A research laboratory teaches robots kitchen work beside people. It needs a six-axis collaborative robot arm with a two-fingered gripper. The gripper picks up soft, uneven food without crushing it. A smartphone and a small USB camera ride on the hand and watch the fingers. Other laboratories will buy the same set.

People stand within reach, so a stop or power cut must not drop the arm. Someone pinned by it must be able to push it away without tools. Programmers want wide joint travel, so that a task need not unwind the arm halfway.

The existing control box supplies 48 V DC and an RS-485 pair to the arm, and 24 V at up to 4 A to the hand. The phone measures 138 x 72 x 10 mm in its case and has a USB-C socket. The camera measures 34 x 15 x 14 mm.

| Need | Target or limit |
|---|---|
| Yearly volume | 6,000 |
| Load and reach | 5 kg, hand included, at 850 mm from the base axis |
| Joint speed | 180°/s |
| Joints' own travel | ±360°; elbow and second wrist at least ±140° |
| Repeatability | ±0.05 mm |
| Mass with hand and 6 m supply cable | at most 25 kg |
| Arm's supply | 48 V, at most 570 W |
| Power off | holds the full load; can be pushed aside by hand |
| Force sensing at the tool face | 50 N and 10 N m |
| Objects gripped | up to 100 mm wide, with 80 N |
| Surroundings | indoors, up to 40 °C; arm IP54 |
| Mounting | four M8 bolts on a 132 mm circle; two 8 mm pins on the same circle, midway between bolts |
| Tool face | ISO 9409-1-50-4-M6 |

The designer's answer:

**What each joint must hold**

I take 425 mm from shoulder to elbow and 392.2 mm to the first wrist. The next wrist step adds 99.7 mm, so the tool face reaches 917 mm. Level and fully stretched is the worst pose. With estimated link masses, the shoulder holds 9.81 x (8.43 x 0.21 + 3.18 x 0.61 + 1.37 x 0.82 + 1.30 x 0.84 + 0.37 x 0.90 + 5 x 1.05) = 113 N m.

The hand weighs about 1.8 kg, which leaves 3.2 kg for the fingers. Some 170 mm beyond the tool face, that load is 287 mm from wrist 1: 3.2 x 9.81 x 0.287 = 9 N m. Hand and wrist links add about 5 N m.

| Joint | Static need | Gear, average / peak used |
|---|---|---|
| Base | acceleration only | 108 / 150 N m |
| Shoulder | 113 N m | 108 / 150 N m |
| Elbow | 49 N m | 108 / 150 N m |
| Wrists | up to 14 N m | 11 / 28 N m |

The stretched shoulder has 37 N m left to accelerate about 9.6 kg m². It needs some 0.8 s to reach full speed upward.

**Main choices**

| Choice | Taken | Rejected, and why |
|---|---|---|
| Motors | one in each joint | Motors in the base: belts would cross several turning joints and fill the axes that the wires need |
| Gears | hollow strain wave, 101:1 | Planetary: 3 arcminutes of play moves the tool face 0.8 mm |
| Joint sizes | three large, three small | Six large: gears and motors add 3 x 1.5 kg near the wrist, 38 N m, and use up the shoulder's peak |
| Large couplings | toothed faces under a split V-clamp | Axial bolts: the barrel behind the port blocks a straight driver |
| Brake | pin catching a slipping star | Disc brake: its magnet must overcome the full clamping spring |
| Fingers | flexible, ribbed | Rigid jaws: they press soft food at a few points |

The upper arm lies 138 mm beside the base axis and the forearm 8.6 mm, so they pass each other. Wrist 1's housing is 25 mm longer than the other small ones to bring the forearm there.

**Inside a joint**

A frameless motor turns a hollow shaft on two ball bearings. The large motor gives 1.44 N m: x 101 x about 0.75 efficiency = 109 N m. Its 3,100 rpm gives 184°/s at the joint; the small one's 3,800 rpm gives 226°/s. Crossed rollers in the gear carry the link. The large ones are expected to bear 258 N m of tilt, against 150 N m at the shoulder's peak and up to 240 N m when its brake slips, which is too thin for an estimate: the gear's maker must confirm the rating, or a stronger bearing is needed, before release.

One encoder reads the rotor. A second reads the output to 19 bits: 2π x 917 / 524,288 = 0.011 mm at the tool face.

Power and data wires run through a tube on each axis. Rubber grips hold them at both ends, and they twist in between. One turn lengthens a large joint's wires by about 0.6 mm, within 3 mm of slack. Slip rings are unnecessary.

**Letting go without dropping**

A star with three arms sits between bronze washers on the rotor shaft. When current fails, a spring lifts a pin into the star, which then slips under overload. For a large joint, two faces x 0.2 x 390 N x 14 mm = 2.2 N m, or 220 N m after the gear. A chosen shim sets it between 200 and 240 N m, at least 1.8 times the static load. Small joints slip at 30 to 40 N m. To release, the motor first turns the star off the pin; the solenoid then works only against the pin's spring and weight, under 0.5 N.

The pin may wait a third of a rotor turn for an arm. That is 1.2° at the joint, or 19 mm at the tool face, besides any coasting. To slow the arm until the pin holds, each drive board shorts its motor when current fails: a capacitor keeps the bridge's three lower switches on. The short's current and the remaining drop are to be tested before release.

At every start each motor pushes against its closed brake until that bears, together with the arm's weight, 1.5 times the static load: 1.5 x 113 = 170 N m at a large joint, or 1.7 N m at its rotor, and 21 N m at a small one. A brake that slips is worn, and keeps the arm from starting.

**Joining the links**

Sixteen teeth lock each 116 mm coupling; one is 6 mm wider, so it closes in one position. At 240 N m the 30° flanks push apart with about 9.6 kN. When a power cut makes the base and shoulder brakes slip together, 240 N m of tilt adds 11 kN. With a margin of 1.5, the clamp must pull with 1.5 x 20.6 = 31 kN. Two M5 screws of class 12.9 at 8 N m pull the V together with an estimated 32 kN; at 4 N m they would give only 16 kN. The castings' ridges then bear 32,000 N / 634 mm² = 50 MPa. The forearm's smaller coupling, where 240 N m of tilt adds 14 kN, has the same screws and pull.

This loads the large clamps' ears to 440 MPa and the forearm's to 520 MPa. Aluminium 7075-T6 yields at about 500 MPa and, always under tension, could suffer stress corrosion. The clamps are therefore of steel, tempered to yield at 750 MPa or more, and weigh 1.1 kg more in all. Their pull is to be tested before release.

The upper arm tube is 86 mm across with a 3 mm wall. At its bored seats, 240 N m / 13,300 mm³ = 18 MPa. Its ends are bonded over 25 mm and clocked by dowels. The wrists use six unevenly spaced radial M3 screws.

**Force and grip**

Gear friction would hide light contact from the motor currents. Four slotted spokes behind the tool flange therefore carry strain gauges. They should see 1.1 microstrain per newton along the axis, a small signal.

One 18-tooth pinion drives both jaws, which keeps them centred. At 1.2 N m it gives 1.2 / 0.0063 / 2 = 95 N a jaw. Each jaw runs on its own rail. At the fingertip, 80 N x 154 mm = 12 N m, against the carriage's 27 N m. Once the jaws have closed, the gripper's brake holds them and its motor is off. Soft food that settles may need re-gripping.

The hand's 24 V, 3.2 A feed exceeds the tool socket's 1.6 A, and that socket has no USB. Its cable and the USB cables therefore run outside, with a spiral at the wrist, a loop at the elbow and a hairpin beside the foot. With 0.1 A more for its processor, the hand stays within the control box's 4 A.

**Made 6,000 times a year**

| Pieces | Material | Process | What it asks of the shape |
|---|---|---|---|
| Housings, elbow, foot, gripper frame | aluminium A356 | gravity die casting, machined | draft; sand cores for the housings' and elbow's inner rooms |
| Arm tubes | aluminium 6061-T6 | sawn extrusion, bored ends | one constant section |
| Output flanges, sensor body | aluminium 7075-T6 | turned, milled or drilled | round blanks |
| Clamps | steel 42CrMo4 | rough-turned, quenched and tempered, finished, halved and drilled | a thin ring, which hardens through |
| Rotor shafts | steel C45 | turned, hardened, ground | separate ground lands |
| Brake stars; washers | steel C45; phosphor bronze | blanked; stars then hardened | flat outlines |
| Lids | PC-ABS | injection moulded | parting along the slanted rim |
| Flat rings, wire grips | NBR | compression moulded | undercuts that stretch off |
| Jaws, pinion | steel 42CrMo4 | investment cast; turned; both hobbed | straight teeth |
| Fingers; holders; cradle | TPU; PBT-GF30; PC | injection moulded | draft, even walls |

Gears, motors, bearings, encoders, rails, shaft seals, O-rings and sockets are bought.

**Assembly and service**

Each joint is built and tested on the bench: stator, rotor, gear and output from one side, then brake, encoders and board from the lid's side. Clamps and neck screws join the links from outside. Lids go on after wiring. The gripper goes on as one unit, before its fingers, by four screws leaning 30° so that a driver passes the wrist. Removing the lid, cover plate, board and both encoders opens the brake.

**Against the brief**

| Target | Verdict |
|---|---|
| 6,000 a year | Processes suit it; capacity not costed |
| 5 kg at 850 mm | Reach met, 917 mm. Load missed for endless holding in every pose: wrists then hold about 2.2 kg in the fingers, 4.0 kg with the hand. The full 5 kg is for limited times; the stretched shoulder also exceeds its average rating |
| 180°/s | Not shown under load: the motors allow 184°/s at the slowest joints, but the 570 W limit slows heavy moves. The speed reached with 5 kg is to be worked out, then tested |
| Travel | Met: ±360° in each joint; links meet near 160° at elbow and wrist 2. The mounting surface may stop the shoulder sooner, and the outer cables' slack is to be tested |
| ±0.05 mm | To be tested |
| 25 kg | Not shown yet: arm and hand come to an estimated 23.5 kg, which leaves 1.5 kg, or 250 g a metre, for the supply cable. It must be chosen and weighed |
| 48 V, 570 W | To be tested. At peak torque and full speed the shoulder alone would need 150 x 3.14 / 0.75 = 628 W, so the controller slows the joints to keep the arm within 570 W |
| Power off | Holding met by calculation: at least 200 N m against 113, and 30 against 14 at the wrists; the drop before the pin catches is still to be tested. Pushing aside is missed: sideways it takes up to 240 / 0.85 = 282 N at 850 mm and more nearer the base; lifting the loaded arm may take 415 N, too much for many people |
| 50 N, 10 N m | To be tested |
| 100 mm, 80 N | Opening met, 110 mm. The drive gives 95 N before friction; whether the flexible fingers and their sensors carry 80 N, and leave soft food uncrushed, is to be tested |
| 40 °C, IP54 | To be tested. With its motor always on, the gripper case may reach 70 °C; holding by the brake spares it that, but frequent re-gripping still heats it, so the permitted rate must be worked out |
| Mounting, tool face | Met: four 8.5 mm holes for M8 and, midway, two 8 mm pin holes on 132 mm; four M6 on 50 mm, with 63 mm spigot, 31.5 mm recess and 6 mm pin hole |
| Phone, camera | Fit met: 138.1 x 72.1 mm in the cradle, 34.1 x 15.2 mm in the camera's mount. Their view of the fingers is to be tested |

Other points stay open. Brake wear of 0.25 mm cuts its margin to 1.5; a thicker shim must then restore it. Loose outer cables can catch, and need about 210 x 290 mm of clear mounting surface.

The model that follows lacks these changes; each holds up its release:

1. Add a release button with its own battery: while pressed, the motors carry the arm and a pinned person can push it away. Work out its place.
2. Replace the loose cable loops with spring retractors; work out their places and test their pull.
3. Ask the buyer: do 4.0 kg endlessly and 5 kg for limited times suffice, or are larger, heavier gears wanted?

design.py (build123d, millimetres) builds the pieces and their assembly, and ends with product, the parts list, where each made piece names the folder of its shop programs. Its other words: bodies: what moves as one, the first standing still; joins: how the copies of a body hold; joints: a tree, each at 0 in the pose drawn; stops: copies that meet at the end of a range; couples: gears, screws, belts and cables; springs: their two ends; cables: drawn only; order: each copy with the way it comes from, and how far; show: about six seconds of the product at work; stands: false if it is held, hung or bolted down; mounted: what a wall, door or bench holds; yearly: how many are made in a year; spec: the ratings, loads, sizes and flows of such a product; drives: what moves each axis; tools: tool points with their payload. Part 1 of 4:

FILE: design.py
"""Six-axis collaborative arm, 5 kg at 850 mm, with a servo gripper, fin-ray fingers and a phone."""
import math
from collections import defaultdict
from dataclasses import dataclass, replace
from functools import cache

from build123d import *


# ---------------------------------------------------------------- links and pose
SHOULDER_HEIGHT, UPPER_ARM, FOREARM = 162.5, 425, 392.2
UPPER_ARM_OFFSET, WRIST_OFFSET, WRIST_STEP, TOOL_STEP = 138, 133.3, 99.7, 99.6
FOOT_TURN, UPPER_ARM_LEAN, FOREARM_RISE, WRIST_RISE, TOOL_SWING, TOOL_TURN = 30, 34, 29, 28, 20, 128
JOINT_TRAVEL, JOINT_SPEED, RATIO = 360, 180, 101
JOINT_ANGLES = [90 - FOOT_TURN, -90 - UPPER_ARM_LEAN, 90 + UPPER_ARM_LEAN - FOREARM_RISE, 90 + WRIST_RISE - FOREARM_RISE, 90 - TOOL_SWING, TOOL_TURN - 270]

# ---------------------------------------------------------------- fits and threads
EDGE = 0.4  # lead-in chamfer
SLIP, BOND = 0.04, 0.06  # on the diameter, taken at the shaft
JOURNAL_FIT, TUBE_FIT = 0.01, 0.04  # tight: k6 under a ball bearing, and the cable tube in its flange
PITCH = {2: 0.4, 3: 0.5, 4: 0.7, 5: 0.8, 6: 1, 8: 1, 20: 1.5}  # M8 and M20 are the sockets' fine threads
CLEAR = {2: 2.4, 3: 3.4, 4: 4.5, 5: 5.5, 6: 6.6}
HEAD = {2: 3.8, 3: 5.5, 4: 7, 5: 8.5, 6: 10}  # ISO 4762
SUNK_HEAD = 5.6  # ISO 14581 M3
STANDOFF_FLATS = 5.5
CORD, GLAND = 1.5, (1.2, 2)  # an O-ring's cord, and the depth and width of its groove: squeezed 20%, filled 74%
MARKER, MARKER_AT = (2, 0.3), 1.7  # dots that line up across a coupling, so far from its shoulders

# ---------------------------------------------------------------- toothed coupling under a V-clamp; depths run from its middle plane
FLANK = 30
FACE_GAP, RIDGE_FROM, RIDGE_TO, CLAMP_HALF, CLAMP_ROOM = 0.15, 2.8, 3.4, 6, 6.3
HOLLOW, HOLLOW_R, NECK_DROP, CLAMP_PLAY = 1.7, 3.6, 2.5, 0.3
TOOTH_TIP, CAVITY_ROOT, KEY_TOOTH = 1.85, 2.45, 6  # the key tooth is this much wider, so that its tip enters no other cavity
PILOT_LENGTH, PILOT_PLAY = 3, 0.1
PILOT_SLOT = 10  # the cavities' cutter runs on through the pilot
CLAMP_GAP, CLAMP_SEAT, CLAMP_POCKET, CLAMP_THREAD, CLAMP_BEVEL = 3, 6, 9, 10.5, (3, 1.4)
CLAMP_RUNOUT = (6, 10)  # a cross hole of this size, so far from the split, takes the feather edge off each counterbore
BAND, BAND_STRETCH, LIP_BEND = 1.3, 0.8, 0.4  # a flat ring is drawn with its free bore and its lip unbent


@dataclass(frozen=True)
class Coupling:
    name: str
    band: float  # radius over the flat ring
    teeth: int
    tube_d: float  # the arm tube that ends in it
    flare: float  # length of that tube's cone
    dowel: float  # angle from the key tooth to that tube's dowels

    clamp = property(lambda c: c.band - BAND)
    screw = property(lambda c: c.band - 6.7)
    ridge = property(lambda c: c.band - 11)
    neck = property(lambda c: c.ridge - NECK_DROP)
    socket = property(lambda c: c.neck - 3)
    bore = property(lambda c: c.socket - 3)
    seat_d = property(lambda c: c.tube_d - 2 * (TUBE_WALL - TUBE_BORED))


ARM_COUPLING = Coupling("Large", band=58, teeth=16, tube_d=86, flare=14, dowel=180)
FOREARM_COUPLING = Coupling("Forearm", band=47, teeth=12, tube_d=75, flare=9, dowel=0)
TUBE_WALL, TUBE_LAP, TUBE_COLLAR, TUBE_STUB = 3, 25, 3.5, 2
TUBE_BORED, TUBE_BOND, TUBE_PIN = 0.5, 0.1, (4, 6)  # each end is bonded into a bored seat and clocked by a radial dowel

# ---------------------------------------------------------------- screwed wrist connection
NECK_D, NECK_BORE, NECK_END, NECK_ROOM = 72, 66, 5, 3.1
NECK_SCREWS = (20, 90, 150, 210, 270, 340)  # unevenly spaced: a neck screws on in one position only
SPIGOT_END, SPIGOT_BORE, SPIGOT_STOP, WRIST_BAND = 4, 56, 69, 38.8

# ---------------------------------------------------------------- under each lid; heights run from the housing's deck
HUB_BOSS, BEARING_TOP, WASHER_AT, WASHER, SHIM, SHAFT_FLAT = 2, 0.5, 2.5, 1, 1, 0.6
STAR, STAR_RIM, STAR_ARMS, STAR_ARM, STAR_FILLET = 1.5, 4, 3, (7, 2.4), 7  # an arm's width at its root and at its tip
STAR_CLEAR = (0.75, 0.8)  # from the arms' tips to the plunger, and to a standoff's corner however it is turned
STAR_AT = WASHER_AT + WASHER
SPRING_AT = STAR_AT + STAR + WASHER
CIRCLIP_TOP, HUB_AT, SHAFT_TOP, HUB_FLOOR, COLLAR_AT, RING_AT, RING_TOP = 10.7, 11, 14.5, 15.6, 16.2, 19.5, 20.7
SET_SCREW, HUB_SCREW_AT, COLLAR_SCREW_AT = (2, 3), 12.8, 17.6
BOARD_AT, BOARD, SPACER, PLATE, GROMMET_LIP = 22, 1.6, 6, 1.5, 1.5
BRIDGE_AT, BRIDGE_PITCH, BRIDGE_HIGH = (-2, -28), 14, 1  # the large board's switches
HEAT_PAD = (36, 10, 6.35)  # drawn at its free thickness; switches and plate squeeze it by 21%
WIRE_SPREAD, WIRE_PINCH, GRIP_SQUEEZE, BUSH_LENGTH = 0.85, 0.2, 0.4, 8  # grommets and bushes: the holes' circle in wire diameters, their undersize, the seat's oversize
PIN_D, PIN_PLAY, PIN_HEAD, PIN_HEAD_H, PIN_AT, PIN_LENGTH, PIN_HOLE, PIN_STROKE = 4.5, 0.15, 11, 2, 0.5, 20, 21, 3
PIN_SPRING, PIN_WIRE, PIN_COILS, PIN_SPRING_FREE, PIN_POCKET, PIN_POCKET_DEPTH = 5.5, 0.3, 6, 9, 6, 3.5
SOLENOID, SOLENOID_SCREWS, PLUNGER, PLUNGER_ROD = (10, 12, 14), 7, (4, 8), 2.5
SEAL, SEAL_PLAY, LIP_LEAD, PRELOAD, TUBE_SEAT, POST_D, POST_THREAD, RIB = 4, 0.5, (0.5, 1.5), 1.4, 9, 9, 7, 4
RETAINER, RETAINER_GROOVE = (2, 0.8), (0.6, 0.9)  # radial and axial size of the ring that locates the rear bearing, and of its groove
SHORT, CAM_THREAD, CAM_KEY, CAM_KEYWAY = 0.3, 7, (6, 2), 1.2  # a step stands SHORT of a part that is clamped beside it
WEAR_RING, WEAR_GROOVE, WEAR_BEAD = 2.5, 1, 0.5
SHIELD, SHIELD_GAP, CAM_COLLAR, SLINGER = 0.5, 0.25, 6, 4  # the grease shield, its gap to the rotor shaft, and the shaft's two collars
FLANGE_SEAL_AT, LEAD_END = 3.5, 1.5  # from the gear's face to the flange's O-ring; the end winding with the leads is LEAD_END higher
LID_WALL, LID_BEAD, LID_NOTCH, LID_DRAFT, GASKET, GASKET_SQUEEZE, GASKET_WIDTH = 2, 0.6, 7.5, 2, 3, 0.32, 3.2
GASKET_GAP = GASKET * (1 - GASKET_SQUEEZE)


@dataclass(frozen=True)
class Plug:
    series: str  # of plug and socket alike
    size: tuple  # deep, wide and high, latched in its socket
    poles: int
    pitch: float
    amps: float
    lying: bool = False  # its wires leave along +x, not upward
    holes: float = 0  # in the board, for heavy pins


PLUGS = {"Power plug": Plug("XT30", (5.2, 10.2, 17), 2, 5, 15, holes=1.8), "Motor plug": Plug("MR30", (5.2, 11.6, 17), 3, 3.5, 15, holes=1.8),  # both bear 30 A for a minute
         "Small power plug": Plug("Pico-Lock", (7.6, 8, 2), 2, 2, 6.5, True), "Small motor plug": Plug("Pico-Lock", (7.6, 12, 2), 4, 2, 6.5, True),
         "Tool plug": Plug("Pico-Lock", (6, 15.8, 2), 8, 1.5, 2.5, True), "Gripper motor plug": Plug("Micro-Fit 3.0", (4.4, 9.6, 17), 2, 3, 8.5),
         "Data plug": Plug("JST GH", (4.2, 5.8, 7.3), 2, 1.25, 1), "Sensor plug": Plug("JST SH", (3, 8, 6.3), 6, 1, 1)}


@dataclass(frozen=True)
class Module:
    """A joint: z runs from the output toward the lid, the fixed port looks along +x, and the two axes cross at the origin."""
    name: str
    r: float  # barrel
    wall: float
    blend: float  # between barrel and port
    out: float  # to the middle of the output's flat ring
    port: float  # to the middle of the port's flat ring
    rim: float  # the lid's slanted seat, on the axis
    slant: float
    top: float  # of the lid
    top_r: float
    top_edge: float
    posts: tuple  # angles of the lid screws
    post_r: float
    gear_face: float  # output face of the gear
    gear_seat: float
    floor: float
    gear: tuple  # diameters: outer ring, output ring, cam
    gear_ring: float  # length of the outer ring
    gear_seal: float  # bore of the O-ring behind it
    cam: float  # length of the wave generator
    gear_screws: tuple  # thread, length, count, circle
    flange_screws: tuple
    cam_screws: tuple  # none: it is keyed, and clamped by the front bearing
    cam_hub: tuple  # the shaft's seat and collar for it
    wear_d: float
    motor: tuple  # diameters: stator, air gap, rotor bore
    stack: float
    coil: float  # height of the end windings
    bearing: tuple  # bore, outside, width
    preload: tuple  # wave washer behind the front bearing: bore, sheet, newtons
    seal_case: float  # of the front seal
    circlip: tuple  # DIN 471: thickness, groove, width, lugs
    clutch: tuple  # spring and washers on the brake star: outside, free height, newtons
    shaft_bore: float
    tube: tuple  # outside, bore
    deck: float
    pin: tuple  # radius and angle of the brake pin
    ribs: tuple
    encoder: tuple  # motor ring: bore, outside, pole pairs
    nonius: tuple  # output ring: bore and outside of its two tracks, pole width
    board_r: float
    plugs: tuple  # name, x, y and angle of each: motor, power and data to the port, power and data to the cable tube
    rise: float  # x of the wires that come up from the port
    seats: tuple  # angles of the three wires in the cable tube
    bay: tuple  # x and half width of the cover plate's opening
    grommet: tuple  # its hole in the panel, flanges
    lead_hole: float
    wire: float
    rated: float
    peak: float
    drop: float = 0  # by which a longer barrel sets the works further from the lid

    clamped = property(lambda m: m.name == "Large")
    room = property(lambda m: CLAMP_ROOM if m.clamped else NECK_ROOM)
    port_r = property(lambda m: m.r - 1)
    port_bore = property(lambda m: ARM_COUPLING.bore if m.clamped else NECK_BORE / 2)
    mouth = property(lambda m: m.room - m.out)
    wear_seat = property(lambda m: m.mouth + WEAR_RING)
    sleeve_r = property(lambda m: m.motor[0] / 2 + m.wall)
    seal_d = property(lambda m: m.bearing[0] + 3)
    brake_d = property(lambda m: m.bearing[0] - 1)
    flats = property(lambda m: m.brake_d - 2 * SHAFT_FLAT)
    circlip_at = property(lambda m: CIRCLIP_TOP - m.circlip[0])
    spring_height = property(lambda m: m.circlip_at - SHIM - SPRING_AT)
    boss_r = property(lambda m: m.bearing[1] / 2 + 3.5)
    shoulder_d = property(lambda m: m.bearing[1] - 3)
    pilot_end = property(lambda m: m.gear_face + FLANGE_PILOT)
    pilot_d = property(lambda m: m.gear[2] + 1.5)
    flange_groove = property(lambda m: m.pilot_d - 2 * GLAND[0])
    flange_seal = property(lambda m: math.floor(m.flange_groove))
    shield_d = property(lambda m: m.gear_seal + 2 * CORD)
    shield_seat = property(lambda m: m.gear_seat + GLAND[0] + SHIELD)
    waist = property(lambda m: m.motor[2] + 2)
    front_bearing = property(lambda m: m.pilot_end - m.bearing[2])
    front_seal = property(lambda m: m.front_bearing - PRELOAD - SEAL_PLAY - SEAL)
    rear_bearing = property(lambda m: m.deck + BEARING_TOP - m.bearing[2])
    rear_seal = property(lambda m: m.rear_bearing - 1 - SEAL)
    hub_end = property(lambda m: m.front_seal - TUBE_SEAT)
    tube_seat = property(lambda m: m.tube[0] - 0.5)
    stack_top = property(lambda m: m.rear_seal - 1)
    leads_at = property(lambda m: m.stack_top + m.coil + m.wire / 2 + 0.2)
    lead_spots = property(lambda m: [k * (m.wire + 0.8) for k in (-1, 0, 1)])
    cam_seat = property(lambda m: m.pilot_end + 1 + m.cam)
    board_top = property(lambda m: m.deck + BOARD_AT + BOARD)
    plate_top = property(lambda m: m.board_top + SPACER + PLATE)


LARGE = Module("Large", r=58.5, wall=4, blend=7, out=65, port=UPPER_ARM_OFFSET - 65, rim=39, slant=20, top=70, top_r=52.5, top_edge=8,
               posts=(45, 135, 225, 315), post_r=48, gear_face=-53, gear_seat=-21, floor=9, gear=(110, 82, 61), gear_ring=22, gear_seal=88, cam=10,
               gear_screws=(4, 30, 12, 102), flange_screws=(4, 12, 12, 74), cam_screws=(3, 12, 4, 37), cam_hub=(28, 44), wear_d=113,
               motor=(76, 52, 30), stack=20, coil=5, bearing=(25, 37, 7), preload=(30.6, 0.5, 150), seal_case=32, circlip=(1.2, 22.9, 3, 4.4), clutch=(36, 4.4, 390),
               shaft_bore=20.5, tube=(19, 16), deck=18, pin=(43, 180), ribs=(105, 135, 165, 195, 225, 255), encoder=(42, 50, 56), nonius=(20, 34, 1.5), board_r=52.5,
               plugs=(("Motor plug", 34, -13.5, 0), ("Power plug", 34, 11, 0), ("Data plug", 34, 21, 0), ("Power plug", 34, -1, 0), ("Data plug", 22, 14, 0)),
               rise=48, seats=(240, 0, 120), bay=(17, 25), grommet=(12, 16), lead_hole=10, wire=2.2, rated=108, peak=150)
SMALL = Module("Small", r=39, wall=3.5, blend=8, out=48, port=WRIST_STEP - 48, rim=25.5, slant=21.5, top=54, top_r=35.5, top_edge=7,
               posts=(50, 180, 310), post_r=29.5, gear_face=-40.5, gear_seat=-17.5, floor=7, gear=(70, 50, 35), gear_ring=14, gear_seal=55, cam=7,
               gear_screws=(3, 20, 8, 64), flange_screws=(3, 10, 8, 43), cam_screws=(), cam_hub=(18, 23), wear_d=75,
               motor=(50, 35, 26), stack=14, coil=4, bearing=(17, 26, 5), preload=(21.4, 0.35, 60), seal_case=22, circlip=(1, 15.2, 2.2, 3.7), clutch=(24, 4.4, 85),
               shaft_bore=13, tube=(12, 9), deck=12, pin=(28.5, 135), ribs=(135, 180, 225), encoder=(37, 44, 50), nonius=(15, 30, 1.28), board_r=34,
               plugs=(("Small motor plug", 22, 0, 0), ("Small power plug", 22, 12.3, 0), ("Data plug", 22, -11, 0), ("Small power plug", 0, 19, 270), ("Data plug", 12, 4, 0)),
               rise=32.5, seats=(210, 90, 330), bay=(-10, 18), grommet=(10, 13), lead_hole=8, wire=1.6, rated=11, peak=28)
LONG = replace(SMALL, drop=25)  # wrist 1
# each joint's harness: its wires, and what grips them at the board and at the output; the elbow's feeds only the wrists
HARNESSES = [*[(LARGE.wire, "Grommet", "Tube bush")] * 2, (SMALL.wire, "Elbow grommet", "Elbow tube bush"), *[(SMALL.wire, "Small grommet", "Small tube bush")] * 3]
LID_CREASE, LID_SLOPE, LID_RISER = 28, 13, 10  # a large lid's top falls away from the port
LID_FLUTE = 0.7  # runs down a small lid's side from each screw
FLANGE_WEB, FLANGE_PILOT, STATOR_RIM, STATOR_SHOULDER, STATOR_SLOTS = 4, 6.5, 2.5, 1, 18
LEAD_DROP, LEAD_SEAL, LEAD_SQUEEZE = 0.8, 2.5, 0.12  # the hole for the motor's leads lies LEAD_DROP under them
FOREARM_OFFSET = WRIST_OFFSET - WRIST_STEP - LONG.drop

# ---------------------------------------------------------------- foot and elbow
FOOT_D, FOOT_SKIRT, FOOT_WALL, FOOT_PAD, FOOT_POCKET, CAST_DRAFT = 149, 32, 5, 10, 20, 2
FOOT_BOLTS, FOOT_HOLE, FOOT_PIN, FOOT_PIN_DEPTH = 132, 8.5, 8, 9  # four M8 bolts and two locating pins
FOOT_SOCKET_Z, FOOT_SOCKET_X, FOOT_SPOT = 19, 72, 27
FOOT_TOP = SHOULDER_HEIGHT - LARGE.out
ELBOW_IN, ELBOW_OUT, ELBOW_WALL = UPPER_ARM_OFFSET - FOREARM_OFFSET - LARGE.out, 68, 4.5
# round sections of the elbow's bend, each from a point (x, z) on its back to one in its throat
ELBOW_ROWS = [((-58, CLAMP_ROOM - ELBOW_IN), (58, CLAMP_ROOM - ELBOW_IN)), ((-54, -36), (58, -55.5)), ((-42, -5), (58.2, -53)), ((-20, 23), (58.6, -51)),
              ((10, 41), (59.3, -49)), ((38, 46), (60.3, -47.6)), ((ELBOW_OUT - CLAMP_ROOM, 47), (ELBOW_OUT - CLAMP_ROOM, -47))]

# ---------------------------------------------------------------- sensor and tool flange; z runs out of the tool face
TOOL_D, TOOL_PLATE = 75, 13.2
TOOL_SPIGOT, TOOL_SPIGOT_H, TOOL_RECESS, TOOL_RECESS_H, TOOL_CIRCLE, TOOL_PIN = 63, 6.5, 31.5, 6.2, 50, 6  # ISO 9409-1-50-4-M6
TOOL_THREAD, TOOL_PIN_DEPTH, TOOL_PIN_LENGTH, SENSOR_THREAD = 8, 7, 22, 7  # all holes in the tool flange are blind
SENSOR_AT = SMALL.out - TOOL_STEP
SENSOR_FLOOR, SENSOR_GAP, SENSOR_HUB, SENSOR_PILOT, SENSOR_SCREWS = -19.5, 0.4, 48, 16, 37
SENSOR_SEAL, SENSOR_SEAL_GAP = (67, 1.5), 1.2  # O-ring behind the tool flange
SENSOR_SLOT, SPOKE, SPOKE_ROOT, SPOKE_RELIEF = 3, 4.5, 14, 8  # slots round the hub leave four measuring spokes
BLADE, BLADE_ARC, GAUGE = 1.2, 40, (5, 4, 0.3)  # each spoke ends on a thin blade, and has its gauge at its root
BLADE_SLOT_R, GAUGE_R = SENSOR_HUB / 2 + SENSOR_SLOT + BLADE, SPOKE_ROOT + GAUGE[0] / 2 - 1
SENSOR_SPOKES = (45, 135, 225, 315)
TOOL_SOCKET_Z, TOOL_FLAT = -31, (12, 1)
TOOL_BOARD_D, TOOL_BOARD_FLATS, TOOL_POSTS = 65, 58, (57, -10)  # the board stands on the sensor's rim: its heat and its wires' pull pass no spoke

# ---------------------------------------------------------------- gripper; the jaws run along x, the phone is at +y
ADAPTER, ADAPTER_CORNER, ADAPTER_PILOT, ADAPTER_SEAT = (86, 50, 12), 4, 3, 5.5
ADAPTER_SCREWS, ADAPTER_SPIGOT, ADAPTER_POCKET = (64, 14), (36, 2), (28, 5)
ADAPTER_SLOT = 7  # the pilot centres the adapter, and the pin in this radial slot only clocks it
ADAPTER_LEAN, ADAPTER_GRIP, ADAPTER_START = 30, 6, (5, 1.5)  # the gripper's screws lean outward, so that a driver passes the wrist; each thread starts in a spot face
CASE_HALF, CASE_SHOULDER, CASE_END, CASE_DEEP, CASE_WALL, CASE_PLATE, CASE_COVER = 69, 33, 83.5, 21, 6, 4, 1.5
CASE_RECESS, FRONT_RECESS, FRONT_RECESS_AT = (16, 22, 1, 58), (26, 16, 2.5), (48, 59)
CASE_WEB, CASE_TRACK, CASE_PIN = (53, 58), 125, 3.5  # the web is milled over the jaws' track; the pin's blind hole keeps it in
CASE_SCREWS = [(side * x, z) for side in (1, -1) for x, z in ((30, 16), (65, 55.5))] + [(0, 55.5)]
COVER, COVER_SCREWS, WIPER = (2 * CASE_HALF, 2 * CASE_DEEP - 1), (132, 30), 4
GRIP_MOTOR, GRIP_BRAKE, GRIP_PILOT, GRIP_SHAFT, GRIP_FLAT, GRIP_SCREWS = (32, 33), (26, 12), 14, 6, 2.5, 24
RAIL_Z, RAIL, RAIL_PITCH, CARRIAGE, CARRIAGE_SCREWS, CARRIAGE_X = 70, (105, 9, 6.5), 20, (50, 20, 10), (26, 15), -11.5  # miniature 9
GEAR_MODULE, PINION_TEETH, GEAR_WIDTH, BACKLASH, RACK_SPAN = 0.7, 18, 7, 0.06, (-19, 8)
SLIDE = 3
SLIDE_Y = CASE_DEEP - CARRIAGE[2]
SLIDE_NECK = (4, 23)
SLIDE_OUTLINE = [(-44, 59), (19, 59), (23, 63), (23, 107), (16.5, 107), (4, 92), (4, 81), (-44, 81)]
JAW_OPEN, JAW_STROKE, GRIP_FORCE, GRIP_TORQUE = 16, 55, 80, 1.2
JAW_X, JAW_Y, JAW_Z = (19, 35), 7.5, (87, 107)
HOLDER_PLATE, HOLDER_PLATE_Z, HOLDER_PITCH = (24, 19, 2), 98.5, 8  # a steel plate spreads four screws' load over the holder's wall
HOLDER_OUTLINE = [(17, 88), (38, 88), (57, 111), (57, 191), (47, 199), (47, 162), (40, 148), (32, 126), (17, 111)]
HOLDER_HALF, HOLDER_POCKET, HOLDER_SEAT, HOLDER_EDGE = 17, 13.2, 39, 2
HOLDER_WALL, HOLDER_CELL, HOLDER_CELL_Z, MOULD_DRAFT, CORE_REACH = 3, (12.5, 59), 139.5, 0.6, 70
FINGER_OUTLINE = [(17, 130), (25, 130), (40, 165), (40, 201), (21, 224), (17, 224)]
FINGER_HALF, FINGER_SKIN, FINGER_RIB, FINGER_PITCH, FINGER_SLANT, PAD = 13, 2, 2, 7, 30, 1
CLIP_X, CLIP_Z, CLIP_WALL, CLIP_SCREWS = (30, 43), (166, 198), 3, [(35.5, 173), (35.5, 191)]
COIN_D, COIN_Z, COIN_SCREWS = 20, 182, 12  # the finger's force sensor
PHONE, PHONE_CORNER, PHONE_AT, PHONE_TILT = (138, 72, 10), 10, (-67, 33, 8), 18
PHONE_WINDOW, PHONE_PLUG, USB_SHELL = (14, 8.4, 2), (12, 6.4, 12), (8.25, 2.4, 6.65)  # USB Type-C
USB_GRIP = 0.04  # of the socket's springs on the plug's shell
PHONE_PAD, PHONE_PAD_GAP = (60, 10, 2), 1.3  # foam on the back lip presses the phone against the front one
CRADLE_ENDS, CRADLE_LIP, CRADLE_WALL, CRADLE_SCREWS, CRADLE_SEAT, CRADLE_BACK = (4, 12), 26, 3, [(-29, 7.5), (-8, 7.5)], 2.5, 100
MOUNT_X, MOUNT, MOUNT_Z, MOUNT_SCREWS, MOUNT_EAR = -37, (43, 27, 15), 46, [(-52, 41), (-22, 41)], 10
CAMERA, CAMERA_Y, CAMERA_Z = (34, 15, 14), 42, 49
INSERT_D, INSERT_LENGTH = 5, 4  # for the thumb screw
GRIP_BOARD, GRIP_BOARD_POST, GRIP_SOCKET = [(22, 10), (-22, 10), (-22, -6.5), (-8, -18), (22, -18)], 5, (-32, 41)
GRIP_HEAT_PAD, GRIP_HEAT_PAD_AT = (10, 18, HEAT_PAD[2]), (-6.5, 0.5)  # leads the bridge's heat to the rear plate; drawn at its free thickness, which the board squeezes by 21%
PHONE_BOX, PHONE_BOX_AT, PHONE_BOX_TILT, SENSOR_BOX, SENSOR_BOX_AT = (92, 38, 12), (-85, 110), 20, (30, 34, 14), (56, 168)
STRAP, STRAP_WIDTH, STRAP_EYE, UPPER_STRAP_AT, FOREARM_STRAP_AT = 1.5, 14, 7, 114, 195
STRAP_HEAD, STRAP_HEAD_ARC, STRAP_HEAD_AT, SHOULDER_STRAP_WIDTH = 22, 32, 225, 12

# ---------------------------------------------------------------- the outer cables' strain relief and service loops
BUNDLE_D = 9.8  # the four cables, packed tight
P_CLIP_BORE, P_CLIP_WALL, P_CLIP_WIDTH, P_CLIP_TAB, P_CLIP_REACH, P_CLIP_SCREW = 9.5, 1.8, 10, 1.6, 12, (20, 28)
SPIRAL_D, SPIRAL_TURNS, SPIRAL_PITCH, SPIRAL_AT = 54, 6, 22, (-208, -88, 656)  # at the wrist, as it hangs under its own weight
FLOOR_LOOP_R, FLOOR_LOOP_LEG, FLOOR_LOOP_LANE, FLOOR_LOOP_AT = 90, 170, 5, (-200, 190)  # on the mounting face

UP = (Align.CENTER, Align.CENTER, Align.MIN)
DOWN = (Align.CENTER, Align.CENTER, Align.MAX)
CUT = Mode.SUBTRACT
FLIP = Rot(180, 0, 0)


# ================================================================ sketches and features that many pieces share
def tan(degrees):
    return math.tan(math.radians(degrees))


def polar(r, degrees):
    return r * math.cos(math.radians(degrees)), r * math.sin(math.radians(degrees))


def circle_of(count, d, start=0):
    return [polar(d / 2, start + 360 * k / count) for k in range(count)]


def grid_of(dx, dy, x=0, y=0):
    return [(x + i * dx / 2, y + j * dy / 2) for i, j in ((1, 1), (-1, 1), (-1, -1), (1, -1))]


def figure(points, plane=Plane.XZ):
    """A closed outline; a point with a third number is reached by an arc of that radius."""
    with BuildSketch(plane) as sketch:
        with BuildLine():
            for a, b in zip(points, [*points[1:], points[0]]):
                if len(b) == 3:
                    RadiusArc(a[:2], b[:2], b[2])
                elif math.dist(a[:2], b) > 1e-6:
                    Line(a[:2], b)
        make_face()
    return sketch.sketch


def steps(start, *lands):
    """Points (radius, z) along lands given as (diameter, z where it ends)."""
    chain = []
    for d, end in lands:
        chain += [(d / 2, start), (d / 2, end)]
        start = end
    return chain


def eased(chain, side=1, c=EDGE):
    """Chamfers both ends of an outside (1) or a bore (-1)."""
    (r0, z0), (r1, z1) = chain[0], chain[-1]
    return [(r0 - side * c, z0), (r0, z0 + c), *chain[1:-1], (r1, z1 - c), (r1 - side * c, z1)]


def lifted(chain, dz):
    return [(r, z + dz, *arc) for r, z, *arc in chain]


def reverse(chain):
    """The same chain from its other end; an arc's radius stands with the point that it reaches."""
    return [(*p[:2], *(-r for r in q[2:])) for p, q in zip(chain[::-1], [(), *chain[:0:-1]])]


def turned(outside, inside=None):
    """A solid of revolution about z between two chains that both rise."""
    inside = inside or [(0, outside[0][1]), (0, outside[-1][1])]
    with BuildPart() as body:
        revolve(figure(outside + reverse(inside)), Axis.Z)
    return body.part


def make_ring(bore, outside, z0, z1):
    return turned(steps(z0, (outside, z1)), steps(z0, (bore, z1)))


def tapped(d, depth):
    """A blind thread below z = 0, drilled three pitches deeper."""
    return turned(steps(-depth - 3 * PITCH[d], (d - PITCH[d], -depth), (d, 0)))


def across(y):
    """The plane at y whose sketch coordinates are x and z; it extrudes toward -y."""
    return Plane.XZ.offset(-y)


def facing(point, way):
    return Plane(point, z_dir=way).location


def radial_places(r):
    return [Rot(0, 0, angle) * facing((r, 0, 0), (1, 0, 0)) for angle in NECK_SCREWS]


def opposite(r, z):
    """Two places that look outward along x."""
    return [facing((side * r, 0, z), (side, 0, 0)) for side in (1, -1)]


def marker(r, z, side=1):
    return facing((0, side * r, z), (0, side, 0))


def marker_dot():
    d, depth = MARKER
    return turned([(0, -depth - 0.3 * d), *steps(-depth, (d, 1))])


def ridge_chain(c):
    return [(c.ridge - HOLLOW, FACE_GAP), (c.ridge, RIDGE_FROM, HOLLOW_R), (c.ridge, RIDGE_TO), (c.neck, RIDGE_TO + NECK_DROP * tan(FLANK)), (c.neck, CLAMP_ROOM)]


def pilot_chain(c):
    r = c.socket - PILOT_PLAY / 2
    return [(r - EDGE, -PILOT_LENGTH), (r, EDGE - PILOT_LENGTH), (r, FACE_GAP), *ridge_chain(c)]


def neck_chain():
    return [(NECK_D / 2 - EDGE, -NECK_END), *steps(EDGE - NECK_END, (NECK_D, NECK_ROOM))]


def tooth_half(depth, k):
    """Half the width of tooth or cavity k at that depth in the mating flange."""
    return (CAVITY_ROOT - depth) / tan(FLANK) + (KEY_TOOTH / 2 if k == 0 else 0)


def spoke_plane(c, k):
    return Plane.YZ.rotated((0, 0, 360 * k / c.teeth)).offset(c.bore - 3)


@cache
def coupling_teeth(c):
    with BuildPart() as teeth:
        for k in range(c.teeth):
            root, tip = tooth_half(-FACE_GAP, k), tooth_half(TOOTH_TIP, k)
            plane = spoke_plane(c, k)
            extrude(figure([(-root, FACE_GAP), (-tip, -TOOTH_TIP), (tip, -TOOTH_TIP), (root, FACE_GAP)], plane), 15, dir=plane.z_dir)
        add(make_ring(2 * c.socket, 2 * (c.ridge - HOLLOW), -TOOTH_TIP, FACE_GAP), mode=Mode.INTERSECT)
    return teeth.part


@cache
def coupling_cavities(c):
    with BuildPart() as cavities:
        for k in range(c.teeth):
            root, mouth = tooth_half(CAVITY_ROOT, k), tooth_half(FACE_GAP, k)
            side = [(root, CAVITY_ROOT), (mouth, FACE_GAP), (root + PILOT_SLOT / 2, FACE_GAP), (root + PILOT_SLOT / 2, -PILOT_LENGTH - 1)]
            plane = spoke_plane(c, k)
            extrude(figure(side + [(-y, z) for y, z in side[::-1]], plane), 15, dir=plane.z_dir)
    return cavities.part


@cache
def neck_holes():
    sink = (SUNK_HEAD - CLEAR[3]) / 2
    with BuildPart() as holes:
        with Locations(*radial_places(NECK_D / 2)):
            add(turned([(CLEAR[3] / 2, -4), (CLEAR[3] / 2, -sink), (SUNK_HEAD / 2 + 0.6, 0.6)]))
    return holes.part


@cache
def spigot_threads():
    with BuildPart() as holes:
        with Locations(*radial_places(SPIGOT_BORE / 2 - 1)):
            Cylinder(3 / 2, (NECK_BORE - SPIGOT_BORE) / 2 + 2, align=UP)
    return holes.part


# ================================================================ joint housings
def rim_plane(m, lift=0):
    return Plane(Pos(0, 0, m.rim) * Rot(0, -m.slant, 0)).offset(lift)


def port_place(m):
    return Plane((m.port, 0, 0), x_dir=(0, 0, 1), z_dir=(-1, 0, 0)).location


def port_chain(m):
    return pilot_chain(ARM_COUPLING) if m.clamped else neck_chain()


def gear_screw_spots(m):
    return circle_of(*m.gear_screws[2:], start=0 if m.clamped else 22.5)


def housing_bores(m):
    """Seats of wear ring, gear, grease shield and stator, and those of seal and rear bearing; those of gear, stator and seal have a lead-in."""
    gear, stator, bearing, boss = m.gear[0] / 2, m.motor[0] / 2, m.bearing[1] / 2, m.rear_seal
    front = [*steps(m.mouth, (m.wear_d, m.wear_seat)), (gear + EDGE, m.wear_seat), (gear, m.wear_seat + EDGE), (gear, m.gear_seat),
             *steps(m.gear_seat, (m.shield_d, m.shield_seat)), (stator + EDGE, m.shield_seat), (stator, m.shield_seat + EDGE), (stator, m.stack_top)]
    rear = [(bearing + EDGE, boss), *steps(boss + EDGE, (m.bearing[1], m.rear_bearing + m.bearing[2]), (m.shoulder_d, m.deck + HUB_BOSS))]
    return lifted(front, -m.drop), lifted(rear, -m.drop)


@cache
def housing_skin(m, stock=0):
    """Barrel and port, blended into each other."""
    with BuildPart() as skin:
        Cylinder(m.r, 6 * m.r, rotation=(0, 0, 180))
        with BuildSketch(Plane((0, 0, 0), x_dir=(0, 0, -1), z_dir=(1, 0, 0))):
            Circle(m.port_r)
        extrude(amount=2 * m.r)
        fillet(skin.edges().filter_by(GeomType.BSPLINE), m.blend)
        split(bisect_by=rim_plane(m, stock), keep=Keep.BOTTOM)
        split(bisect_by=Plane.XY.offset(m.mouth - m.drop - stock))
        split(bisect_by=Plane.YZ.offset(m.port - m.room + stock), keep=Keep.BOTTOM)
    return skin.part


@cache
def housing_room(m, stock=0):
    """The cored room round the motor's sleeve, from the port up to the lid."""
    floor, deck, inner, low = m.gear_seat + m.floor - m.drop, m.deck + stock - m.drop, m.port_r - m.wall - 0.5, -3 * m.r
    throat, mouth = m.room + m.wall, m.port_bore - 1.5
    with BuildPart() as room:
        with Locations(port_place(m)):
            add(turned([(mouth, -30), (mouth, throat), (inner, throat + (inner - mouth) * tan(FLANK)), (inner, m.port)]))
        with Locations((0, 0, floor)):
            Cylinder(m.r, -low, align=DOWN, rotation=(0, 0, 180), mode=CUT)
            Cylinder(m.r - m.wall, m.top + 20 - floor, align=UP, rotation=(0, 0, 180))
        with BuildSketch(Plane.XY.offset(deck)):  # sleeve, with bosses for standoffs and brake pin
            Circle(m.sleeve_r)
            for r, angle in [*((m.post_r, a) for a in m.posts), m.pin]:
                with Locations(Rot(0, 0, angle) * Pos(r - 5, 0)):
                    SlotCenterToCenter(10, POST_D)
        extrude(amount=low, mode=CUT)
        with BuildSketch(Plane.XY.offset(m.stack_top - m.drop)):  # ribs lead the motor's heat to the barrel
            with Locations(*[Rot(0, 0, a) * Pos(m.r - 10, 0) for a in m.ribs]):
                Rectangle(20, RIB if m.clamped else POST_D + 1)
        extrude(amount=low, mode=CUT)
        with Locations((0, 0, deck)):
            Cylinder(m.boss_r + stock, HUB_BOSS - stock, align=UP, mode=CUT)
    return room.part


def motor_room(m):
    """The cored ring that takes the end windings, round the bearing's boss."""
    r, roof = m.motor[0] / 2 - STATOR_SHOULDER, m.deck - m.wall
    return turned(lifted([(r, m.gear_seat - 2), (r, roof), (m.boss_r, roof), (m.boss_r, m.rear_seal)], -m.drop))


def housing_markers(m):
    return [marker(m.r, m.mouth + CLAMP_ROOM), port_place(m) * marker(m.port_r, CLAMP_ROOM + MARKER_AT)] * m.clamped


def make_housing(m):
    deck, thread = m.deck - m.drop, m.gear_screws[0]
    with BuildPart() as housing:
        add(housing_skin(m))
        with Locations(port_place(m)):
            add(turned(port_chain(m)))
            Cylinder(m.port_bore, 2 * (m.room + m.wall + 1.5), mode=CUT)
            add(coupling_cavities(ARM_COUPLING) if m.clamped else neck_holes(), mode=CUT)
        add(housing_room(m), mode=CUT)
        add(motor_room(m), mode=CUT)
        for bore in housing_bores(m):
            add(turned(bore), mode=CUT)
        with Locations((0, 0, m.wear_seat - m.drop)):
            Cylinder(m.wear_d / 2 + WEAR_BEAD, WEAR_GROOVE, align=DOWN, mode=CUT)
        with Locations((0, 0, m.rear_bearing - m.drop)):
            Cylinder(m.bearing[1] / 2 + RETAINER_GROOVE[0], RETAINER_GROOVE[1], align=DOWN, mode=CUT)
        with Locations(*[(x, y, m.gear_seat - m.drop) for x, y in gear_screw_spots(m)]):
            Cylinder(thread / 2, m.floor, align=UP, mode=CUT)
        with Locations(*[(*polar(m.post_r, a), deck) for a in m.posts]):
            add(tapped(3, POST_THREAD), mode=CUT)
        with Locations((*polar(*m.pin), deck)):
            add(turned([(0, -PIN_HOLE - 0.3 * PIN_D), *steps(-PIN_HOLE, (PIN_D, -PIN_POCKET_DEPTH), (PIN_POCKET, 0))]), mode=CUT)
        with Locations(facing((m.sleeve_r + 1, 0, m.leads_at - LEAD_DROP - m.drop), (1, 0, 0))):  # way out for the motor's leads
            add(turned([(0, -m.wall - 3.5 - 0.3 * m.lead_hole), *steps(-m.wall - 3.5, (m.lead_hole, 0))]), mode=CUT)
        for place in housing_markers(m):
            add(place * marker_dot(), mode=CUT)
    return housing.part


# ================================================================ lids
def rim_oval(m, r, plane):
    with BuildSketch(plane) as oval:
        Ellipse(r / math.cos(math.radians(m.slant)), r)
    return oval.sketch


def risers(m, angle):
    """The standoffs on the cover plate at one post. They hold the plate while the lid is off."""
    if m.clamped:
        return [LID_RISER] if polar(1, angle)[0] > 0 else []
    return [m.drop, SPACER] if m.drop else [SPACER]


def lid_seats(m):
    """Angle and height of each place where the lid is screwed down."""
    return [(a, m.plate_top - m.drop + sum(risers(m, a))) for a in m.posts]


@cache
def lid_dome(m, inset):
    with BuildPart() as dome:
        with BuildSketch(Plane.XY.offset(m.top - inset), mode=Mode.PRIVATE) as crown:
            Circle(m.top_r - 0.8 * inset)
        loft([rim_oval(m, m.r - 0.2 - 1.1 * inset, rim_plane(m, GASKET_GAP)), crown.sketch])
        if m.clamped:
            split(bisect_by=Plane(Pos(LID_CREASE, 0, m.top - inset) * Rot(0, -LID_SLOPE, 0)), keep=Keep.BOTTOM)
        side = dome.faces().filter_by(GeomType.BSPLINE).sort_by(SortBy.AREA)[-1]
        above = [e for e in side.edges() if min(rim_plane(m).to_local_coords(e @ t).Z for t in (0, 1)) > 2 * GASKET_GAP]
        fillet(above, m.top_edge - inset)
    return dome.part


def lid_notches(m, grown):
    with BuildPart() as notches:
        for angle, z in lid_seats(m):
            with BuildSketch(Rot(0, 0, angle) * Pos(m.post_r + 10, 0, z + LID_WALL - grown)):
                SlotCenterToCenter(20, LID_NOTCH + 2 * grown)
            extrude(amount=25, taper=-LID_DRAFT)
    return notches.part


def lid_flute(m, angle):
    x, y = polar(m.r - 0.2, angle)
    foot, head = Vector(x, y, m.rim + x * tan(m.slant) + GASKET_GAP), Vector(*polar(m.top_r, angle), m.top)
    axis = foot + Vector(*polar(LID_NOTCH / 2 - LID_FLUTE, angle))
    return facing(axis, head - foot) * turned(steps(2 * LID_WALL, (LID_NOTCH, m.top)))


@cache
def lid_outside(m):
    with BuildPart() as outside:
        add(lid_dome(m, 0))
        extrude(rim_oval(m, m.r + LID_BEAD, rim_plane(m, GASKET_GAP)), LID_WALL, dir=(0, 0, 1))
        add(lid_notches(m, 0), mode=CUT)
        if not m.clamped:
            add([lid_flute(m, angle) for angle in m.posts], mode=CUT)
    return outside.part


@cache
def lid_room(m):
    with BuildPart() as room:
        add(lid_dome(m, LID_WALL))
        add(lid_notches(m, LID_WALL), mode=CUT)
        with Locations(*[(*polar(m.post_r, a), z) for a, z in lid_seats(m)]):
            Cylinder(CLEAR[3] / 2, LID_WALL, align=UP)
    return room.part


def make_lid(m):
    with BuildPart() as lid:
        add(lid_outside(m))
        add(lid_room(m), mode=CUT)
    return lid.part


def oval_corners(m, r):
    """The rim's oval as four arcs: (x, y) where an end arc meets a side arc, the end arcs' radius and the side arcs'."""
    a = m.r / math.cos(math.radians(m.slant))
    chord = math.hypot(a, m.r)
    end, side = chord * (chord - a + m.r) / (2 * a), chord * (chord + a - m.r) / (2 * m.r)
    x, y = polar(end + r - m.r, math.degrees(math.atan2(a, m.r)))
    return (a - end + x, y), end + r - m.r, side + r - m.r


def oval_arcs(m, r):
    (x, y), end, side = oval_corners(m, r)
    return [(x, y, -end), (-x, y, -side), (-x, -y, -end), (x, -y, -side)]


def make_gasket(m):
    with BuildPart() as gasket:
        extrude(figure(oval_arcs(m, m.r), Plane.XY), GASKET, dir=(0, 0, 1))
        extrude(figure(oval_arcs(m, m.r - GASKET_WIDTH), Plane.XY), GASKET, dir=(0, 0, 1), mode=CUT)
    return gasket.part


# ================================================================ the joints' works
def flange_rim(m):
    return ARM_COUPLING.socket if m.clamped else SPIGOT_BORE / 2

def output_flange_profile(m, teeth=0):
    back = m.gear_face
    if m.clamped:
        crest = [(ARM_COUPLING.ridge - HOLLOW, -teeth)] if teeth else []
        rim = lifted(crest + ridge_chain(ARM_COUPLING)[:-1], -m.out) + [(ARM_COUPLING.neck, back)]
    else:
        r = (NECK_BORE - PILOT_PLAY) / 2
        rim = [(r - EDGE, -m.out - SPIGOT_END), *steps(EDGE - m.out - SPIGOT_END, (2 * r, NECK_END - m.out), (SPIGOT_STOP, back))]
    hub = [(m.boss_r - EDGE, m.hub_end), *steps(m.hub_end + EDGE, (2 * m.boss_r, rim[0][1]))]
    inside = [*steps(m.hub_end, (m.tube_seat, m.front_seal), (m.seal_case, m.front_bearing - PRELOAD - EDGE)), (m.seal_case / 2 + EDGE, m.front_bearing - PRELOAD),
              *steps(m.front_bearing - PRELOAD, (m.bearing[1], m.pilot_end))]
    pilot = (m.pilot_d - SLIP) / 2
    return hub + rim + [(pilot, back), (pilot, m.pilot_end - EDGE), (pilot - EDGE, m.pilot_end)], eased(inside, -1)


def make_output_flange(m):
    with BuildPart() as flange:
        add(turned(*output_flange_profile(m)))
        add(make_ring(2 * m.boss_r, 2 * flange_rim(m), m.hub_end, m.gear_face - FLANGE_WEB), mode=CUT)
        with Locations((0, 0, m.gear_face + FLANGE_SEAL_AT)):
            add(make_ring(m.flange_groove, m.pilot_d, -GLAND[1] / 2, GLAND[1] / 2), mode=CUT)
        with Locations(*circle_of(*m.flange_screws[2:])):
            Cylinder(CLEAR[m.flange_screws[0]] / 2, 4 * m.out, mode=CUT)
        with Locations((0, 0, -m.out)):
            if m.clamped:
                add(coupling_teeth(ARM_COUPLING))
            else:
                add(spigot_threads(), mode=CUT)
    return flange.part


def ground_lands(m):
    """Diameter, start and end of the rotor shaft's lands for front seal, front bearing, wave generator, rear seal and rear bearing."""
    journal, step = m.bearing[0] + JOURNAL_FIT, m.pilot_end + (0 if m.cam_screws else SHORT)
    return [(m.brake_d, m.front_seal + SEAL_PLAY + LIP_LEAD[1], m.front_bearing), (journal, m.front_bearing, step), (m.cam_hub[0], step, m.cam_seat),
            (m.seal_d, m.stack_top, m.rear_bearing - LIP_LEAD[1]), (journal, m.rear_bearing, m.deck + WASHER_AT - SHORT)]


def slinger(m):
    """Where the grease shield must pass the wave generator's collar, a second collar of that size fills its bore."""
    return [(m.waist, m.shield_seat - SLINGER / 2), (m.cam_hub[1], m.shield_seat + SLINGER / 2)] * (m.cam_hub[1] > m.waist)


def rotor_shaft_profile(m, stock=0):
    """A cone leads each seal's lip onto its land."""
    end, magnets, top, (drop, lead) = m.front_seal + SEAL_PLAY, m.stack_top - m.stack, m.deck + SHAFT_TOP, LIP_LEAD
    ground, cone, r = [(d + 2 * stock, z) for d, _, z in ground_lands(m)], lead * (1 + stock / drop), (m.brake_d - BOND) / 2
    middle = steps(end + cone, *ground[:3], (m.cam_hub[1], m.cam_seat + CAM_COLLAR), *slinger(m), (m.waist, magnets),
                   (m.motor[2] - BOND, m.stack_top), (ground[3][0], m.rear_bearing - cone))
    outside = [(m.brake_d / 2 - drop, end), *middle, (m.seal_d / 2 - drop, m.rear_bearing), *steps(m.rear_bearing, ground[4], (2 * r, top - 0.3)), (r - 0.3, top)]
    return outside, eased(steps(end, (m.shaft_bore, top)), -1, 0.3)


def key_place(m):
    return Plane((m.cam_hub[0] / 2 - CAM_KEYWAY, 0, m.cam_seat - m.cam / 2), x_dir=(0, 0, 1), z_dir=(1, 0, 0)).location


def make_cam_key():
    with BuildPart() as key:
        with BuildSketch():
            SlotOverall(*CAM_KEY)
        extrude(amount=CAM_KEY[1])
    return key.part


def make_rotor_shaft(m):
    with BuildPart() as shaft:
        add(turned(*rotor_shaft_profile(m)))
        if m.cam_screws:
            with Locations(*[Pos(x, y, m.cam_seat) * FLIP for x, y in circle_of(*m.cam_screws[2:])]):
                add(tapped(m.cam_screws[0], CAM_THREAD), mode=CUT)
        else:
            add(key_place(m) * make_cam_key(), mode=CUT)
        add(make_ring(m.circlip[1], m.bearing[0], m.deck + m.circlip_at - 0.1, m.deck + CIRCLIP_TOP), mode=CUT)
        with BuildSketch(Plane.XY.offset(m.deck + WASHER_AT - SHORT / 2)):  # two flats drive the friction washers and take the hub's set screws
            with GridLocations(m.flats + 2, 0, 2, 1):
                Rectangle(2, m.brake_d)
        extrude(amount=SHAFT_TOP, mode=CUT)
    return shaft.part


def shield_diameters(m):
    return max(m.cam_hub[1], m.waist) + 2 * SHIELD_GAP, m.shield_d - PILOT_PLAY


def make_grease_shield(m):
    """Closes the flexspline's mouth against the motor. The gear's O-ring presses it onto its seat."""
    return make_ring(*shield_diameters(m), 0, SHIELD)


def make_o_ring(bore, cord=CORD):
    return Torus((bore + cord) / 2, cord / 2)


def cable_tube_profile(m):
    top = m.deck + RING_AT
    outside = steps(m.hub_end, (m.tube_seat + TUBE_FIT, m.front_seal), (m.tube[0], m.deck + COLLAR_AT), (m.tube_seat - SLIP, top))
    return eased(outside, c=0.3), eased(steps(m.hub_end, (m.tube[1], top)), -1, 0.3)


def make_cable_tube(m):
    return turned(*cable_tube_profile(m))


def encoder_hub_profile(m):
    """Its floor rests on the shaft's end."""
    bore, outside, _ = m.encoder
    return (eased(steps(HUB_AT, (m.flats + 2 * SET_SCREW[1], SHAFT_TOP), (outside, RING_AT), (bore - BOND, RING_TOP)), c=0.3),
            eased(steps(HUB_AT, (m.brake_d, SHAFT_TOP), (m.brake_d - 2.5, HUB_FLOOR), (bore - 3, RING_TOP)), -1, 0.3))


def hub_screws(m):
    return opposite(m.flats / 2 + SET_SCREW[1], HUB_SCREW_AT)


def make_encoder_hub(m):
    with BuildPart() as hub:
        add(turned(*encoder_hub_profile(m)), rotation=(0, 0, 90))
        with Locations((0, 0, HUB_SCREW_AT), (0, 0, COLLAR_SCREW_AT)):  # its own set screws, and the key's way to the output ring's
            Cylinder(SET_SCREW[0] / 2, 2 * m.encoder[1], rotation=(0, 90, 0), mode=CUT)
    return hub.part


def star_outline(m):
    """Corners (x, y, radius) of a ring with light, springy arms, which the brake pin's head catches."""
    ring, (root, end) = m.brake_d / 2 + STAR_RIM, (width / 2 for width in STAR_ARM)
    tip = min(m.pin[0] - PLUNGER_ROD / 2 - STAR_CLEAR[0], m.post_r - STANDOFF_FLATS / math.sqrt(3) - STAR_CLEAR[1])
    taper = math.atan2(root - end, tip - ring)
    flank = ring * math.sin(taper) + root * math.cos(taper)  # its distance from the axis
    start = math.asin((flank + STAR_FILLET) / (ring + STAR_FILLET)) - taper  # where the fillet leaves the ring
    foot = (ring * math.cos(taper) - flank * math.sin(start)) / math.cos(start + taper)
    half = [(tip, end, 0.8), (foot, end + (tip - foot) * math.tan(taper), STAR_FILLET - 0.2)]
    arm = [*((x, -y, r) for x, y, r in half[::-1]), *half, (*polar(ring / math.cos(math.pi / STAR_ARMS - start), 180 / STAR_ARMS), ring)]
    return [(*polar(math.hypot(x, y), math.degrees(math.atan2(y, x)) + 360 * k / STAR_ARMS), r) for k in range(STAR_ARMS) for x, y, r in arm]


def make_brake_star(m):
    # Caught at full speed by a rigid pin, the large star's own 0.2 J and the clutch's torque load arm and fillet alike to 1220 MPa (it yields at 1400), the pin to 750 MPa (1050)
    with BuildPart() as star:
        extrude(rounded_figure(star_outline(m)), STAR, dir=(0, 0, 1))
        Hole(m.brake_d / 2 + 0.1)
    return star.part


def make_friction_washer(m):
    with BuildPart() as washer:
        Cylinder(m.clutch[0] / 2, WASHER, align=UP)
        with BuildSketch():
            Circle(m.brake_d / 2 + 0.05)
            Rectangle(m.flats + 0.1, 2 * m.brake_d, mode=Mode.INTERSECT)
        extrude(amount=WASHER, mode=CUT)
    return washer.part


def brake_pin_profile():
    return eased(steps(-PIN_LENGTH, (PIN_D - PIN_PLAY, 0), (PIN_HEAD, PIN_HEAD_H)), c=0.3)


def make_brake_pin():
    return turned(brake_pin_profile())


def make_brake_spring():
    return make_ring(PIN_SPRING - 2 * PIN_WIRE, PIN_SPRING, 0, PIN_POCKET_DEPTH + PIN_AT)


def solenoid_screw_spots(m):
    return [tuple((Rot(0, 0, m.pin[1]) * Pos(m.pin[0], side * SOLENOID_SCREWS / 2)).position)[:2] for side in (1, -1)]


def make_drive_board(m):
    with BuildPart() as board:
        with BuildSketch():
            Circle(m.board_r)
            split(bisect_by=Plane.YZ.offset(m.rise - 4), keep=Keep.BOTTOM)  # the wires rise past this flat
            Circle(max(m.tube[1], m.grommet[0]) / 2, mode=CUT)
            with Locations(*[polar(m.post_r, a) for a in m.posts]):
                Circle(3.2 / 2, mode=CUT)
            with Locations(*solenoid_screw_spots(m)):
                Circle(2.2 / 2, mode=CUT)
            for name, x, y, _ in m.plugs:
                if (plug := PLUGS[name]).holes:
                    with Locations((x, y)), GridLocations(0, plug.pitch, 1, plug.poles):
                        Circle(plug.holes / 2, mode=CUT)
        extrude(amount=BOARD)
    return board.part


def cover_plate_outline(m):
    """Corners (x, y, radius); the bay on the port's side leaves the plugs free."""
    x, y = (v + 4 for v in polar(m.post_r, m.posts[0]))
    back = [(-x, y, 4)] if m.clamped else [(-12, y, 14), (-m.post_r - 4, 4, 3)]
    half = [(*m.bay, 2), (x, m.bay[1], 2), (x, y, 4), *back]
    return half + [(x, -y, r) for x, y, r in half[::-1]]


def rounded_figure(corners, plane=Plane.XY):
    with BuildSketch(plane) as sketch:
        add(figure([c[:2] for c in corners], Plane.XY))
        for x, y, r in corners:
            fillet(sketch.vertices().sort_by_distance((x, y, 0))[0], r)
    return sketch.sketch


def make_cover_plate(m):
    with BuildPart() as plate:
        extrude(rounded_figure(cover_plate_outline(m)), PLATE, dir=(0, 0, 1))
        if m.clamped:
            Hole(m.grommet[0] / 2)
        with Locations(*[polar(m.post_r, a) for a in m.posts]):
            Hole(3.2 / 2)
    return plate.part


def wear_ring_profile(m):
    """Its bead snaps into a groove in the housing's mouth."""
    r, foot = m.wear_d / 2 - 0.05, WEAR_RING - WEAR_GROOVE
    return [(r, 0), (r, foot), (r + WEAR_BEAD, foot), (r + WEAR_BEAD, WEAR_RING - WEAR_BEAD), (r, WEAR_RING)], steps(0, (m.wear_d - 5 if m.clamped else NECK_D + 0.3, WEAR_RING))


def make_wear_ring(m):
    with BuildPart() as ring:
        add(turned(*wear_ring_profile(m)))
        split(bisect_by=Plane.YZ.offset(m.wear_d / 2), keep=Keep.BOTTOM)  # a flat on the bead takes the gate, whose scar lies in the groove and off the lip's track
    return ring.part


def make_lead_seal(m):
    """Squeezed into the sleeve's hole, it closes round each of the motor's leads and keeps the gear's grease from brake and board."""
    with BuildPart() as seal:
        Cylinder(m.lead_hole * (1 + LEAD_SQUEEZE) / 2, LEAD_SEAL, align=UP)
        with Locations(*[(x, LEAD_DROP) for x in m.lead_spots]):
            Hole(m.wire / 2)
    return seal.part


def flat_ring_profile(c=None):
    """Stretched over a clamp or a wrist's neck. One edge butts on the port's shoulder; the other is a lip, which in a joint runs on the wear ring."""
    seat, band, face, reach = (c.clamp, c.band, CLAMP_ROOM, 2.4) if c else (NECK_D / 2, WRIST_BAND, NECK_ROOM, 2)
    root, tip = 1.7 - face, -face - LIP_BEND
    return ([(band - reach, tip), *steps(root - 0.6, (2 * band, face))],
            [(band - reach - 0.5, tip + 0.7), (band - 0.9, root - 0.1), (band - 0.9, root), *steps(root, (2 * seat - BAND_STRETCH, face))])


def make_flat_ring(c=None):
    return turned(*flat_ring_profile(c))


# ================================================================ the joints' bought units
def roller_track(m, r):
    """The vee of the crossed rollers between the gear's two rings."""
    z, size = m.gear_seat - m.gear_ring / 2 - 1, m.gear_ring / 6
    return [(r, z - size), (r + size, z), (r, z + size)]


def make_flexspline(m):
    """The hat-shaped flexible spline with the outer ring of the output bearing."""
    outer, race, cam, front = (m.gear[0] - SLIP) / 2, m.gear[1] / 2 + 0.05, m.gear[2] / 2, m.gear_seat - m.gear_ring
    with BuildPart() as hat:
        revolve(figure([(cam, m.pilot_end + 1), (cam, m.gear_seat), (outer - 1, m.gear_seat), (outer, m.gear_seat - 1), (outer, front), (race, front),
                        *roller_track(m, race), (race, m.gear_seat - 1), (cam + 0.6, m.gear_seat - 1), (cam + 0.6, m.pilot_end + 1)]), Axis.Z)
        with Locations(*gear_screw_spots(m)):
            Cylinder(CLEAR[m.gear_screws[0]] / 2, 4 * m.out, mode=CUT)
    return hat.part


def make_circular_spline(m):
    """The rigid spline with the inner ring of the output bearing."""
    r, (thread, length, count, circle) = (m.gear[1] - SLIP) / 2, m.flange_screws
    with BuildPart() as spline:
        add(turned(eased([(r, m.gear_face), *roller_track(m, r), (r, m.gear_seat - 2)], c=0.6), eased(steps(m.gear_face, (m.pilot_d, m.gear_seat - 2)), -1, 0.6)))
        with Locations(*[(x, y, m.gear_face) for x, y in circle_of(count, circle)]):
            Cylinder(thread / 2, length - 2, align=UP, mode=CUT)
    return spline.part


def make_wave_generator(m):
    front, bore = m.pilot_end + 1, m.cam_hub[0] + 0.02
    nose = [] if m.cam_screws else steps(m.pilot_end, (m.seal_d, front))
    outside = nose + eased(steps(front, (m.gear[2] - 0.1, m.cam_seat)))
    with BuildPart() as cam:
        add(turned(outside, eased(steps(outside[0][1], (bore, m.cam_seat)), -1, 0.3)))
        if m.cam_screws:
            thread, _, *circle = m.cam_screws
            with Locations(*[Pos(x, y, front) * FLIP for x, y in circle_of(*circle)]):
                CounterBoreHole(CLEAR[thread] / 2, HEAD[thread] / 2 + 0.25, thread + 0.5)
        else:
            with Locations((bore / 2, 0, front)):
                Box(2 * CAM_KEYWAY, CAM_KEY[1], 3 * m.cam, mode=CUT)
    return cam.part


def coil_sides(m):
    """The copper in the stator's slots."""
    inner, outer = m.motor[1] / 2 + 1.5, m.motor[0] / 2 - STATOR_RIM - 0.5
    with BuildPart() as sides:
        with PolarLocations((inner + outer) / 2, STATOR_SLOTS):
            Box(outer - inner, math.pi * inner / STATOR_SLOTS, m.stack, align=DOWN)
    return sides.part


def make_stator(m):
    with BuildPart() as stator:
        add(turned(eased(steps(-m.stack, (m.motor[0] - BOND, 0))), steps(-m.stack, (m.motor[1], 0))))
        with PolarLocations(m.motor[1] / 2, STATOR_SLOTS):
            Box(3, 1.5, m.stack, align=DOWN, mode=CUT)
        add(coil_sides(m), mode=CUT)
    return stator.part


def make_windings(m):
    bore, outside = m.motor[1] + 2, m.motor[0] - 2 * STATOR_RIM
    with BuildPart() as windings:
        add(make_ring(bore, outside, 0, m.coil))
        add(make_ring(bore, outside, LEAD_END - m.stack - m.coil, -m.stack))
        add(coil_sides(m))
        with Locations((0, 0, m.coil), (0, 0, LEAD_END - m.stack - m.coil)):
            with PolarLocations((bore + outside) / 4, STATOR_SLOTS):
                Box(outside - bore, 0.8, m.coil, mode=CUT)
    return windings.part


def make_magnet_ring(m):
    with BuildPart() as rotor:
        add(turned(steps(-m.stack, (m.motor[1] - 1.2, 0)), eased(steps(-m.stack, (m.motor[2], 0)), -1)))
        with PolarLocations(m.motor[1] / 2, 16 if m.clamped else 20):
            Box(5, 0.8, m.stack, align=DOWN, mode=CUT)
    return rotor.part


def make_bearing_ring(m, outer):
    """The balls are drawn as a bead in the outer ring."""
    bore, outside, width = m.bearing
    race = (2 * bore + outside) / 6 + 0.05 * outer
    balls = [(race, 0), (race, 0.3 * width), (race, 0.7 * width, 0.25 * width), (race, width)]
    return turned(eased(steps(0, (outside, width)), c=0.3), balls) if outer else turned(balls, eased(steps(0, (bore, width)), -1, 0.3))


def make_shaft_seal(bore, outside):
    lip, case = bore / 2, outside / 2
    return turned([(case, 0), (case, SEAL)], [(case - 1, 0), (case - 1, SEAL - 1), (lip + 1.3, SEAL - 1), (lip + 0.9, 0.5), (lip, 0.5), (lip, 1.5), (lip + 0.6, SEAL)])


def make_retaining_ring(m):
    outside = m.bearing[1] + 2 * RETAINER_GROOVE[0]
    with BuildPart() as ring:
        add(make_ring(outside - 2 * RETAINER[0], outside, -RETAINER[1], 0))
        with Locations((outside / 2, 0)):
            Box(4 * RETAINER[0], 5, 4 * RETAINER[1], mode=CUT)
    return ring.part


def make_spacer_ring(m):
    return make_ring(m.bearing[0] + 0.1, m.bearing[0] + 4, BEARING_TOP, WASHER_AT)
